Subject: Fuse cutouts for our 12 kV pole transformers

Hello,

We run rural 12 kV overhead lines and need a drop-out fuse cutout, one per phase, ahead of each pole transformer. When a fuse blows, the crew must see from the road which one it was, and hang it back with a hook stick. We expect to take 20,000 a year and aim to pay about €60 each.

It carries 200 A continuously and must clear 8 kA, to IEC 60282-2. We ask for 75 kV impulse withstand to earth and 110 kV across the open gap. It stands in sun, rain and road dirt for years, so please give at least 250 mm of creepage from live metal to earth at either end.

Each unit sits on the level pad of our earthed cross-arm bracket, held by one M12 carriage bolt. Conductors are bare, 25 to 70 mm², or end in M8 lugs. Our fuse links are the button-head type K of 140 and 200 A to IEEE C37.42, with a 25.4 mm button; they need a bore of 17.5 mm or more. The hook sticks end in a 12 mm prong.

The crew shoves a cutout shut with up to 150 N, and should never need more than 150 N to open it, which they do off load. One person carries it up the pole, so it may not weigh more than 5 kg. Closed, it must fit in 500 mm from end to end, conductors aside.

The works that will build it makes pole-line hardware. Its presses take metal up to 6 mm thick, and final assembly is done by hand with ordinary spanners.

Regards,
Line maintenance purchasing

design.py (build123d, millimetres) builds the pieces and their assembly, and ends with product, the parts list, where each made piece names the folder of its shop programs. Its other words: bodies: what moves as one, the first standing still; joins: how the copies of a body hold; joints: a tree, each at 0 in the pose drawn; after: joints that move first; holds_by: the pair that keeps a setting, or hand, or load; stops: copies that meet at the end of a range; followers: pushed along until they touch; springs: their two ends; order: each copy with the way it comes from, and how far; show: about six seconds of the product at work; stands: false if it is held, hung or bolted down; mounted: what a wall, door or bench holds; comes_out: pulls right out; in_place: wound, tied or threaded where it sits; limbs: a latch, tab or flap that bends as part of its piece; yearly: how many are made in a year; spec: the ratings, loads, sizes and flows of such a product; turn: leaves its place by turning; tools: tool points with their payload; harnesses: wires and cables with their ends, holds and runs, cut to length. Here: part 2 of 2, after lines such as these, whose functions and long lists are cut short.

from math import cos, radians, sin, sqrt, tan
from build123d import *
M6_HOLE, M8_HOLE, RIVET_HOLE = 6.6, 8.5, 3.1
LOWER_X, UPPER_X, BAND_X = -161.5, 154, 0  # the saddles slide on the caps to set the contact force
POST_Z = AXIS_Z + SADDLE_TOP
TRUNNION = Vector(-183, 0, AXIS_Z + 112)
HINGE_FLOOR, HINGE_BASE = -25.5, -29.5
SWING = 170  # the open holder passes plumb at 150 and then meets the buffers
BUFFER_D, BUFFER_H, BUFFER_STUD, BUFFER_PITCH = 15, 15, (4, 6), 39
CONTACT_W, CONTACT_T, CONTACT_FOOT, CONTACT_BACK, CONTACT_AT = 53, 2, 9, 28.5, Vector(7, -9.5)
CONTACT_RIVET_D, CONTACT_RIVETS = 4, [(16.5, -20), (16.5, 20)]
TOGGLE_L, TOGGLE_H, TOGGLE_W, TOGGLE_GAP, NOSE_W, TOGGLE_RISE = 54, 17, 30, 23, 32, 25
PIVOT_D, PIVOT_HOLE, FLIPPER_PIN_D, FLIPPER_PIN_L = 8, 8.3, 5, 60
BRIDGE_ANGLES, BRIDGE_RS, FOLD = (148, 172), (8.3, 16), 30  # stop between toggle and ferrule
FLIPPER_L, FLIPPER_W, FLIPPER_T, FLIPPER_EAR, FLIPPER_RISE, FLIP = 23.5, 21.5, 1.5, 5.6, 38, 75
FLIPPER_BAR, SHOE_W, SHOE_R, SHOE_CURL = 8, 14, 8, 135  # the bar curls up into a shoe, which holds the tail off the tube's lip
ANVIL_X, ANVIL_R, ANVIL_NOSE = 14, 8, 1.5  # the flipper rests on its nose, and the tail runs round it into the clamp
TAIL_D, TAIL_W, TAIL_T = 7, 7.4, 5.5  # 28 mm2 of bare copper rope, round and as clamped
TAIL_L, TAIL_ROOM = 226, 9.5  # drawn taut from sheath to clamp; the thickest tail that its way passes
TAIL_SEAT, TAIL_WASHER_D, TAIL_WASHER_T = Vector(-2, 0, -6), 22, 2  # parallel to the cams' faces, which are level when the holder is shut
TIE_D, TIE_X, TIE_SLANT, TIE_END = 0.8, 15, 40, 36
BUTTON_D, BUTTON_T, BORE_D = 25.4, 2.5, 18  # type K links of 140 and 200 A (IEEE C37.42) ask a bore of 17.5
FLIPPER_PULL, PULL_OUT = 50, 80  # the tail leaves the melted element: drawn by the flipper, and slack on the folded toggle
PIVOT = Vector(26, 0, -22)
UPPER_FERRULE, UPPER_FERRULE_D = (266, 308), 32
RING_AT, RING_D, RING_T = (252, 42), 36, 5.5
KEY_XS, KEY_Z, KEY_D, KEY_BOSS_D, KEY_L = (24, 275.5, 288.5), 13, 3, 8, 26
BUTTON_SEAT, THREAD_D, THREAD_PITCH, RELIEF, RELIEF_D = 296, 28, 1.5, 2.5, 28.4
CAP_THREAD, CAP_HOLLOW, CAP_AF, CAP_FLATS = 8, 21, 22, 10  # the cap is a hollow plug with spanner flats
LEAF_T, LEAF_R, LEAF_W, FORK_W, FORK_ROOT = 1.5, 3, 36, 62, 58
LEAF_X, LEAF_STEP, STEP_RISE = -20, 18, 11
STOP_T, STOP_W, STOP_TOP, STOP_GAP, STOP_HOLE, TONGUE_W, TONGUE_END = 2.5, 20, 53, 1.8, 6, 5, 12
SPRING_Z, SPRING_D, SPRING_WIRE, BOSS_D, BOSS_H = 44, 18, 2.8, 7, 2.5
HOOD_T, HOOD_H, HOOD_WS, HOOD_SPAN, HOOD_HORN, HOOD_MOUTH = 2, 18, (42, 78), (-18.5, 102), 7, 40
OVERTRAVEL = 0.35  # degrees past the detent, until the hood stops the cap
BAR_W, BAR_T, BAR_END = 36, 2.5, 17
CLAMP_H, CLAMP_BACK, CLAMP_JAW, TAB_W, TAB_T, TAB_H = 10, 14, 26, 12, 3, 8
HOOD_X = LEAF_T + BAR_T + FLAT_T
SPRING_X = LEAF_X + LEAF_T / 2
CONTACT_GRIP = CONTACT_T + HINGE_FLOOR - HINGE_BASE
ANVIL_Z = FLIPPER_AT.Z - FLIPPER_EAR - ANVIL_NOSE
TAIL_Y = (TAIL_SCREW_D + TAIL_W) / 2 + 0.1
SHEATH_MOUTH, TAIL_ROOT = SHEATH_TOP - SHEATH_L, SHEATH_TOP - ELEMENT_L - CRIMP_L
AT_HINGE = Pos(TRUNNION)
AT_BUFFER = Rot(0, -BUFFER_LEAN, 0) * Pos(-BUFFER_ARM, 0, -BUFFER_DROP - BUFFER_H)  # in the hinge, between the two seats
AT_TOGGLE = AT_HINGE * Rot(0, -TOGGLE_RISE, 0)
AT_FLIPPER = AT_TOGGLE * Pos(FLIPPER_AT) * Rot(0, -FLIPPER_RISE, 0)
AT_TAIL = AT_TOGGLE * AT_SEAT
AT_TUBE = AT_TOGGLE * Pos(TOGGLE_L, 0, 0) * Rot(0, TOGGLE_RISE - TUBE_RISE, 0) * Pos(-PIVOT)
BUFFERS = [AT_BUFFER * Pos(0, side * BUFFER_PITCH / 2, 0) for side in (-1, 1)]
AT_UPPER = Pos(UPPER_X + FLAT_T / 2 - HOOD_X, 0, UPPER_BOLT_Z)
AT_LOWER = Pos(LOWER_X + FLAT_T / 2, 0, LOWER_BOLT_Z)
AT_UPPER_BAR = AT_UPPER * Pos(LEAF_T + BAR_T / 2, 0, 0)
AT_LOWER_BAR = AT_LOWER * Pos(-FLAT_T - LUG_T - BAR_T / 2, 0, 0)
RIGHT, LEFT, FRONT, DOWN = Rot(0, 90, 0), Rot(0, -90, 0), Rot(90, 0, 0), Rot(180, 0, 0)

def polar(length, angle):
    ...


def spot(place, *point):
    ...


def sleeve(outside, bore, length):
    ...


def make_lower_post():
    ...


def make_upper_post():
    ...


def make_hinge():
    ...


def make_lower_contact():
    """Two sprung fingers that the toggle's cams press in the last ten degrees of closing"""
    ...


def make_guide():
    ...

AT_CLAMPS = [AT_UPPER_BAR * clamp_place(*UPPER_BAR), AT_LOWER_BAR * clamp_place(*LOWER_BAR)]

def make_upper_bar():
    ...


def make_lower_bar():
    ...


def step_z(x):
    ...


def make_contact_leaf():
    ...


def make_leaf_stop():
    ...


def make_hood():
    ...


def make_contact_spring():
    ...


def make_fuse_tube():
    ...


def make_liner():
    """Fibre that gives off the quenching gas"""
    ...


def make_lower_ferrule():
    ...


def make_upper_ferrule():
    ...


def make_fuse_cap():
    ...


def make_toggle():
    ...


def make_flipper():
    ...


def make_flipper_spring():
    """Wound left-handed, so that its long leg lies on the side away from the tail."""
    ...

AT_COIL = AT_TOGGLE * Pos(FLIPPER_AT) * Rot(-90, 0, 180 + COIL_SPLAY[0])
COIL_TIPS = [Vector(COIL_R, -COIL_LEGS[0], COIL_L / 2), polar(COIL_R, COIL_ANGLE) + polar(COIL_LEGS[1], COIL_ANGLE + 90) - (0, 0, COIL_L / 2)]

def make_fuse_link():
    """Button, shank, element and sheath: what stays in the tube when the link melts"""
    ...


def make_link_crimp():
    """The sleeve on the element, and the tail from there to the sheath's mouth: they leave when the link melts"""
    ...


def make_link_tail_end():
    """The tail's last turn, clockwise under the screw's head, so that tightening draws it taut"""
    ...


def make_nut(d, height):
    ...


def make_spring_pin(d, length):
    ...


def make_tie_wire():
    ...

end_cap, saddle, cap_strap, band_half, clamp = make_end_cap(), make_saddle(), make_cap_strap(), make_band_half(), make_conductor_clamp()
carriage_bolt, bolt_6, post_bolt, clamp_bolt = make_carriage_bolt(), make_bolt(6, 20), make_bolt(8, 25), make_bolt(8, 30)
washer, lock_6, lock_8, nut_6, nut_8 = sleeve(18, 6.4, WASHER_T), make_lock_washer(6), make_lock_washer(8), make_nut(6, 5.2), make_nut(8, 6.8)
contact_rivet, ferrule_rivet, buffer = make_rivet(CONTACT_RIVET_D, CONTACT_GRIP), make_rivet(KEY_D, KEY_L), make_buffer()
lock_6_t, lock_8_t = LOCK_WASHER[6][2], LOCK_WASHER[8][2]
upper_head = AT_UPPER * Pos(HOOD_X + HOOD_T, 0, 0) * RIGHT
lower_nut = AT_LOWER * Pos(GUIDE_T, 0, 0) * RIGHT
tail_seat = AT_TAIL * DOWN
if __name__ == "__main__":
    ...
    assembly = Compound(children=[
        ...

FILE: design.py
        Pos(LOWER_X, 0, POST_Z) * make_lower_post(),  # Lower post-1
        Pos(UPPER_X, 0, POST_Z) * make_upper_post(),  # Upper post-1
        AT_HINGE * make_hinge(),  # Hinge-1
        AT_HINGE * make_lower_contact(),  # Lower contact-1
        *[AT_HINGE * Pos(x, y, HINGE_FLOOR + CONTACT_T) * contact_rivet for x, y in CONTACT_RIVETS],  # Contact rivet
        *[AT_HINGE * at * buffer for at in BUFFERS],  # Buffer
        AT_LOWER * make_guide(),  # Guide-1
        AT_LOWER_BAR * make_lower_bar(),  # Lower terminal bar-1
        AT_LOWER_BAR * Pos(-BAR_T / 2, 0, 0) * LEFT * post_bolt,  # Post bolt-1
        AT_UPPER * make_leaf_stop(),  # Leaf stop-1
        AT_UPPER * make_contact_leaf(),  # Contact leaf-1
        AT_UPPER_BAR * make_upper_bar(),  # Upper terminal bar-1
        AT_UPPER * Pos(SPRING_X, 0, SPRING_Z) * RIGHT * make_contact_spring(),  # Contact spring-1
        AT_UPPER * make_hood(),  # Hood-1
        upper_head * Pos(0, 0, lock_8_t) * post_bolt,  # Post bolt-2
        *[at * lock_8 for at in (upper_head, lower_nut)],  # Spring washer M8
        AT_UPPER * Pos(-STOP_T, 0, 0) * LEFT * make_nut(8, 4),  # Thin nut-1
        lower_nut * Pos(0, 0, lock_8_t) * nut_8,  # Nut M8-1
        *[at * Pos(0, 0, -BAR_T / 2) * clamp for at in AT_CLAMPS],  # Conductor clamp
        *[at * Pos(0, 0, BAR_T / 2) * lock_8 for at in AT_CLAMPS],  # Spring washer M8
        *[at * Pos(0, 0, BAR_T / 2 + lock_8_t) * clamp_bolt for at in AT_CLAMPS],  # Clamp bolt
        *[at * Pos(0, 0, -BAR_T / 2 - CLAMP_H) * DOWN * nut_8 for at in AT_CLAMPS],  # Nut M8
        AT_TOGGLE * make_toggle(),  # Toggle-1
        AT_TOGGLE * Pos(TOGGLE_L, 0, 0) * FRONT * make_spring_pin(PIVOT_D, NOSE_W),  # Toggle pin-1
        AT_FLIPPER * FRONT * make_spring_pin(FLIPPER_PIN_D, FLIPPER_PIN_L),  # Flipper pin-1
        AT_FLIPPER * make_flipper(),  # Flipper-1
        AT_COIL * make_flipper_spring(),  # Flipper spring-1
        AT_TAIL * make_link_tail_end(),  # Link tail end-1
        tail_seat * Pos(0, 0, TAIL_T) * sleeve(TAIL_WASHER_D, M6_HOLE, TAIL_WASHER_T),  # Tail washer-1
        tail_seat * Pos(0, 0, TAIL_T + TAIL_WASHER_T) * lock_6,  # Spring washer M6-5
        tail_seat * Pos(0, 0, TAIL_T + TAIL_WASHER_T + lock_6_t) * bolt_6,  # Tail screw-1
        AT_TUBE * make_fuse_tube(),  # Fuse tube-1
        AT_TUBE * RIGHT * make_liner(),  # Liner-1
        AT_TUBE * make_lower_ferrule(),  # Lower ferrule-1
        AT_TUBE * make_upper_ferrule(),  # Upper ferrule-1
        *[AT_TUBE * Pos(x, -KEY_L / 2, KEY_Z) * FRONT * ferrule_rivet for x in KEY_XS[:2]],  # Ferrule rivet
        AT_TUBE * Pos(KEY_XS[2], 0, KEY_Z) * FRONT * make_spring_pin(KEY_D, KEY_L),  # Ferrule pin-1
        AT_TUBE * make_fuse_link(),  # Fuse link-1
        AT_TUBE * make_link_crimp(),  # Link crimp-1
        AT_TUBE * Pos(BUTTON_SEAT + BUTTON_T, 0, 0) * RIGHT * make_fuse_cap(),  # Fuse cap-1
        AT_TUBE * Pos(TIE_X, 0, 0) * Rot(0, -TIE_SLANT, 0) * make_tie_wire(),  # Tie wire-1
    ])


def made(folder, material, finish="zinc steel", **more):
    return {"folder": folder, "material": material, "finish": finish, **more}


def bought(name, material, finish, grams, **more):
    return {"bought": name, "material": material, "finish": finish, "grams": grams, **more}


def thread(male, d, pitch, start, end):
    return [{"male": male, "d": d, "pitch": pitch, "from": start, "to": end}]


def way(place, *direction):
    return spot(place, *direction) - place.position


def put(side, travel, *copies):
    return {"put": list(copies), "from": side, "travel": travel}


def copies(name, *numbers):
    return [f"{name}-{n}" for n in numbers]


def clamp_steps(n):
    up = way(AT_CLAMPS[n - 1], Z)
    return [put(-up, 15, f"Conductor clamp-{n}"), put(up, 15, f"Spring washer M8-{n + 2}"), put(up, 40, f"Clamp bolt-{n}"), put(-up, 20, f"Nut M8-{n + 1}")]


X, Y, Z = Vector(1, 0, 0), Vector(0, 1, 0), Vector(0, 0, 1)
ALONG, BEHIND = way(AT_TUBE, X), way(AT_TOGGLE, -X)
LEAF_ROOT = (LEAF_X, 0, step_z(LEAF_X) + 4)
LEAF_DROP = -3.8
LINK = "button-head expulsion fuse link 12 kV 200 A, type K"
TAIL_WAY = [*[spot(AT_FLIPPER * Pos(FLIPPER_L, TAIL_Y / 2, 0) * FRONT, polar(SHOE_R + TAIL_ROOM / 2, angle)) for angle in (30, 75, 120, 165)],
            *[spot(AT_TOGGLE * Pos(ANVIL_X, TAIL_Y - 1, ANVIL_Z) * FRONT, polar(ANVIL_R + TAIL_ROOM / 2, angle)) for angle in (0, -45, -90)]]
FITTINGS = ["Centre sleeve-1", *copies("End cap", 1, 2)]

product = {
    "name": "Outdoor drop-out fuse cutout, 12 kV 200 A",
    "yearly": 20000,
    "pieces": {
        "Core rod": made("core_rod", "pultruded GRP", "#c9cfa0 plastic"),
        "End cap": made("end_cap", "cold-heading steel C10C", set=True),
        "Centre sleeve": made("centre_sleeve", "aluminium 6063-T6", "aluminium", set=True),
        "Housing": made("housing", "silicone HTV", "#9c3016 plastic"),
        "Saddle": made("saddle", "mild steel S235"),
        "Cap strap": made("cap_strap", "mild steel S235"),
        "Band half": made("band_half", "mild steel S235"),
        "Mounting strap": made("mounting_strap", "mild steel S235"),
        "Lower post": made("lower_post", "mild steel S235"),
        "Upper post": made("upper_post", "mild steel S235"),
        "Hinge": made("hinge", "brass CC754S", "brass"),
        "Lower contact": made("lower_contact", "beryllium copper", "silver"),  # mill-hardened C17410, yield 650 MPa
        "Guide": made("guide", "steel DC01"),
        "Lower terminal bar": made("lower_bar", "copper ETP", "copper"),
        "Upper terminal bar": made("upper_bar", "copper ETP", "copper"),
        "Conductor clamp": made("conductor_clamp", "brass CC754S", "copper"),
        "Leaf stop": made("leaf_stop", "mild steel S235"),
        "Contact leaf": made("contact_leaf", "copper CuCr1Zr", "copper"),  # mill-hardened strip, yield 400 MPa
        "Contact spring": made("contact_spring", "stainless spring steel 301", "stainless steel"),
        "Hood": made("hood", "mild steel S235"),
        "Toggle": made("toggle", "brass CC754S", "brass"),
        "Flipper": made("flipper", "stainless steel 304", "stainless steel"),
        "Flipper spring": made("flipper_spring", "stainless spring steel 301", "stainless steel"),
        "Fuse tube": made("fuse_tube", "filament-wound GRP", "#e0c04e paint"),
        "Liner": made("liner", "insulation winding", "#a8553c plastic"),  # vulcanised fibre
        "Lower ferrule": made("lower_ferrule", "brass CC754S", "brass"),
        "Upper ferrule": made("upper_ferrule", "brass CC754S", "brass", threads=thread(False, THREAD_D, THREAD_PITCH, X * (BUTTON_SEAT + RELIEF), X * UPPER_FERRULE[1])),
        "Fuse cap": made("fuse_cap", "brass C360", "brass", threads=thread(True, THREAD_D, THREAD_PITCH, Z * 0, Z * CAP_THREAD)),
        "Fuse link": bought(LINK, "copper", "tin", 45),
        "Link crimp": bought(LINK, "copper", "tin", 35),  # one unit with the fuse link, until its element melts
        "Link tail end": bought("stranded tinned copper tail of the fuse link, its last turn", "copper", "tin", 8),  # one rope with the link's tail
        "Tail washer": bought("plain washer DIN 440 R, 6.6 x 22 x 2, stainless", "stainless steel 304", "stainless steel", 5.4),
        "Buffer": bought("rubber stop buffer 15 x 15, type D, one stud M4 x 6, EPDM 70 Shore A", "rubber EPDM", "black rubber", 6,
                         threads=thread(True, BUFFER_STUD[0], 0.7, Z * 0, Z * -BUFFER_STUD[1])),
        "Tie wire": bought("galvanised binding wire 0.8", "zinc steel", "zinc steel", 0.5),
        "Carriage bolt": bought("carriage bolt M6 x 30, DIN 603, class 4.6, zinc plated", "zinc steel", "zinc steel", 8.7, threads=thread(True, 6, 1, Z * -30, Z * -12)),
        "Spring washer M6": bought("spring lock washer M6, DIN 127 B, 6.1 x 11.8 x 1.6", "zinc steel", "zinc steel", 0.8),
        "Spring washer M8": bought("spring lock washer M8, DIN 127 B, 8.1 x 14.8 x 2", "zinc steel", "zinc steel", 1.6),
        "Toggle pin": bought("slotted spring pin ISO 8752 8 x 32, stainless", "stainless spring steel 301", "blackened steel", 7),
        "Flipper pin": bought("slotted spring pin ISO 8752 5 x 60, stainless", "stainless spring steel 301", "blackened steel", 5.5),
        "Ferrule pin": bought("slotted spring pin ISO 8752 3 x 26, stainless", "stainless spring steel 301", "blackened steel", 0.7),
        "Ferrule rivet": {"bought": f"RIVET {KEY_D}x{KEY_L}", "material": "brass C260", "finish": "brass"},
        "Contact rivet": {"bought": f"RIVET {CONTACT_RIVET_D}x{CONTACT_GRIP:g}", "material": "copper", "finish": "copper"},
        "Band bolt": {"bought": "ISO4017 M6x20", "finish": "zinc steel"},
        "Tail screw": {"bought": "ISO4017 M6x20", "finish": "stainless steel"},
        "Post bolt": {"bought": "ISO4017 M8x25", "finish": "zinc steel"},
        "Clamp bolt": {"bought": "ISO4017 M8x30", "finish": "zinc steel"},
        "Nut M6": {"bought": "ISO4032 M6", "finish": "zinc steel"},
        "Nut M8": {"bought": "ISO4032 M8", "finish": "zinc steel"},
        "Thin nut": {"bought": "ISO4035 M8", "finish": "zinc steel"},
        "Washer M6": bought("large washer ISO 7093 M6, 6.4 x 18 x 1.6", "zinc steel", "zinc steel", 2.8),
    },
    "bodies": {
        "base": [],
        "toggle": ["Toggle-1", "Toggle pin-1", "Flipper pin-1", "Flipper spring-1", "Link tail end-1", "Tail washer-1", "Spring washer M6-5", "Tail screw-1"],
        "flipper": ["Flipper-1"],
        "holder": ["Fuse tube-1", "Liner-1", "Lower ferrule-1", "Upper ferrule-1", *copies("Ferrule rivet", 1, 2), "Ferrule pin-1", "Fuse link-1", "Fuse cap-1", "Tie wire-1"],
        "tail": ["Link crimp-1"],
    },
    "joins": [
        *[[fitting, "Core rod-1", "crimp"] for fitting in FITTINGS],
        *[["Housing-1", insert, "overmould"] for insert in ("Core rod-1", *FITTINGS)],
        ["Lower post-1", "Saddle-1", "weld"], ["Upper post-1", "Saddle-2", "weld"], ["Mounting strap-1", "Band half-1", "weld"],  # MIG fillets
        *[[piece, "Fuse tube-1", "glue"] for piece in ("Liner-1", "Lower ferrule-1", "Upper ferrule-1")],
        ["Toggle pin-1", "Toggle-1", "press"], ["Flipper pin-1", "Toggle-1", "press"], ["Ferrule pin-1", "Upper ferrule-1", "press"],
        ["Tie wire-1", "Lower ferrule-1", "tie"],
        # Band halves, and saddles with their straps, are split clamps: their bolts pull across a gap, and friction holds them.
    ],
    "joints": [
        {"name": "swing", "type": "hinge", "on": "base", "moves": "toggle", "at": TRUNNION, "axis": -Y, "range": [-OVERTRAVEL, SWING],
         "holds_by": ["Contact leaf-1", "Upper ferrule-1"]},  # once it hangs, the holder lifts out along the horns
        {"name": "fold", "type": "hinge", "on": "toggle", "moves": "holder", "at": spot(AT_TUBE, PIVOT), "axis": Y, "range": [0, FOLD],
         "after": {"melt": PULL_OUT, "flip": FLIP, "swing": 40}, "holds_by": ["Flipper-1", "Lower ferrule-1"]},
        # The link's tail holds the flipper at 0 until the link melts
        {"name": "flip", "type": "hinge", "on": "toggle", "moves": "flipper", "at": AT_FLIPPER.position, "axis": -Y, "range": [0, FLIP], "after": {"melt": PULL_OUT}},
        # The melted link parts at its element; flipper, toggle and gas drive the tail down the bore and out
        {"name": "melt", "type": "slide", "on": "holder", "moves": "tail", "at": spot(AT_TUBE, TAIL_ROOT, 0, 0), "axis": -ALONG, "range": [0, PULL_OUT],
         "comes_out": True, "holds_by": ["Fuse link-1", "Link crimp-1"]},
    ],
    "limbs": [{"name": "leaf", "of": "Contact leaf-1", "box": [[LEAF_X - 5, -FORK_W, LEAF_ROOT[2]], [0, FORK_W, HOOD_SPAN[1]]],
               "at": spot(AT_UPPER, LEAF_ROOT), "axis": Y, "range": [LEAF_DROP, 4]}],  # it bends all along, down to the leaf stop
    "followers": [{"joint": "leaf", "between": ["leaf", "Upper ferrule-1"], "toward": -1}],
    "stops": [
        {"joint": "swing", "at": -OVERTRAVEL, "between": ["Fuse cap-1", "Hood-1"]},
        {"joint": "swing", "at": SWING, "between": ["Toggle-1", "Buffer-1"]},
        {"joint": "fold", "at": 0, "between": ["Lower ferrule-1", "Toggle-1"]},
        {"joint": "fold", "at": FOLD, "between": ["Lower ferrule-1", "Toggle-1"]},
        {"joint": "flip", "at": 0, "between": ["Flipper-1", "Toggle-1"]},
        {"joint": "flip", "at": FLIP, "between": ["Flipper-1", "Toggle-1"]},
    ],
    "springs": [
        {"copy": "Contact spring-1", "from": ["base", spot(AT_UPPER, HOOD_X, 0, SPRING_Z)], "to": ["leaf", spot(AT_UPPER, SPRING_X, 0, SPRING_Z)]},
        {"copy": "Flipper spring-1", "from": ["toggle", spot(AT_COIL, COIL_TIPS[0])], "to": ["flipper", spot(AT_COIL, COIL_TIPS[1])]},
    ],
    # The only wire is the link's own tail. It runs round shoe and anvil, which take its pull; line and load conductors are fitted on site.
    "harnesses": [{
        "name": "Link tail", "after": "Link tail end-1",
        "ends": {"link": {"on": "Link crimp-1", "by": "lead", "at": spot(AT_TUBE, SHEATH_MOUTH, 0, 0), "out": -ALONG},
                 "clamp": {"on": "Link tail end-1", "by": "screw", "at": spot(AT_TAIL, TAIL_WASHER_D / 2, TAIL_Y, -TAIL_D / 2), "out": (1, 0, -0.05)}},
        "runs": [["link", TAIL_L, *TAIL_WAY, "clamp"]],
        "wires": [["LOAD", "link.1", "clamp.1", "28 mm2 flex bare tinned grey", 200]]}],
    "order": [
        {"put": ["Core rod-1"]}, put(X, 200, "Centre sleeve-1"), put(-X, 50, "End cap-1"), put(X, 50, "End cap-2"), {"put": ["Housing-1"], "in_place": "poured"},
        {"group": "lower seat", "steps": [{"put": ["Saddle-1"]}, put(Z, 10, "Lower post-1")]}, put(Z, 40, "@lower seat"),
        {"group": "upper seat", "steps": [{"put": ["Saddle-2"]}, put(Z, 10, "Upper post-1")]}, put(Z, 40, "@upper seat"),
        {"group": "mount", "steps": [{"put": ["Band half-1"]}, put(-Z, 10, "Mounting strap-1")]}, put(-Z, 50, "@mount"),
        put(Z, 60, "Band half-2"), put(-Z, 60, *copies("Cap strap", 1, 2)),
        put(-Z, 60, *copies("Carriage bolt", 1, 2, 3, 4), *copies("Band bolt", 1, 2)),
        put(Z, 20, *copies("Washer M6", 1, 2, 3, 4)), put(Z, 20, *copies("Spring washer M6", 1, 2, 3, 4)), put(Z, 20, *copies("Nut M6", 1, 2, 3, 4, 5, 6)),
        {"group": "hinge", "steps": [{"put": ["Hinge-1"]}, put(Z, 60, "Lower contact-1"), put(-Z, 20, *copies("Contact rivet", 1, 2)),
                                     put(way(AT_BUFFER, Z), 50, *copies("Buffer", 1, 2))]},
        {"group": "lower terminal", "steps": [{"put": ["Lower terminal bar-1"]}, *clamp_steps(2)]},
        put(-X, 40, "@hinge"), put(-X, 40, "@lower terminal"), put(X, 30, "Guide-1"),
        put(-X, 40, "Post bolt-1"), put(X, 20, "Spring washer M8-2"), put(X, 20, "Nut M8-1"),
        put(-X, 70, "Upper terminal bar-1"), put(-X, 30, "Contact leaf-1"), put(-X, 30, "Leaf stop-1"), put(X, 40, "Contact spring-1"),
        put(way(AT_CLAMPS[0], X), 80, "Hood-1"), put(X, 20, "Spring washer M8-1"), put(X, 40, "Post bolt-2"), put(-X, 30, "Thin nut-1"), *clamp_steps(1),
        {"group": "toggle", "steps": [{"put": ["Toggle-1"]}, put(Z, 40, "Flipper spring-1"), put(way(AT_TOGGLE, Z), 40, "Flipper-1"), put(-Y, 30, "Flipper pin-1")]},
        {"group": "holder", "steps": [
            {"put": ["Fuse tube-1"]}, put(ALONG, 300, "Liner-1"), put(-ALONG, 50, "Lower ferrule-1"), put(ALONG, 70, "Upper ferrule-1"),
            put(-Y, 30, *copies("Ferrule rivet", 1, 2), "Ferrule pin-1"), put(BEHIND, 60, "@toggle"), put(-Y, 30, "Toggle pin-1"),
            put(ALONG, 300, "Fuse link-1", "Link crimp-1"), put(ALONG, 20, "Fuse cap-1"),
            put(-Z, 20, "Link tail end-1"), put(-Z, 20, "Tail washer-1"), put(-Z, 20, "Spring washer M6-5"), put(-Z, 30, "Tail screw-1"),
            {"put": ["Tie wire-1"], "in_place": "tied"}]},
        {"put": ["@holder"], "turn": {"at": TRUNNION, "axis": -Y, "angle": 150}, "path": [[6, 0, 0], [45, 0, 37]]},
    ],
    "show": [
        {"move": {"flip": FLIP, "melt": FLIPPER_PULL}, "seconds": 0.5},
        {"move": {"swing": 26, "fold": FOLD, "melt": PULL_OUT}, "seconds": 0.8},
        {"move": {"swing": SWING}, "seconds": 1.7},
        {"move": {"fold": 0, "melt": FLIPPER_PULL}, "seconds": 0.6},
        {"move": {"flip": 0, "melt": 0}, "seconds": 0.4},
        {"move": {"swing": 0}, "seconds": 2},
    ],
    "stands": False,
    "mounted": ["Mounting strap-1"],
    "spec": {"volts": 12000, "amps": 200, "hz": 50, "ka": 8, "watts_lost": 30, "cooling": "AN", "grams": 4100,
             "bil_kv": 110,
             "loads": [{"on": "Upper ferrule-1", "newtons": 200, "way": -Z, "at": spot(AT_TUBE, RING_AT[0], 0, RING_AT[1] - RING_D / 2)}],  # the hook stick shuts it
             "mates": [["Clamp bolt-1", "stud M8"], ["Clamp bolt-2", "stud M8"]],
             # It is opened off load by its ring and lifted out by its eye, with a hook stick; the upper terminal may stay live
             "swap": {"pull": [1, 0, 1], "grip": "Lower ferrule-1", "release": "swing", "live": False, "tools": True}},
}
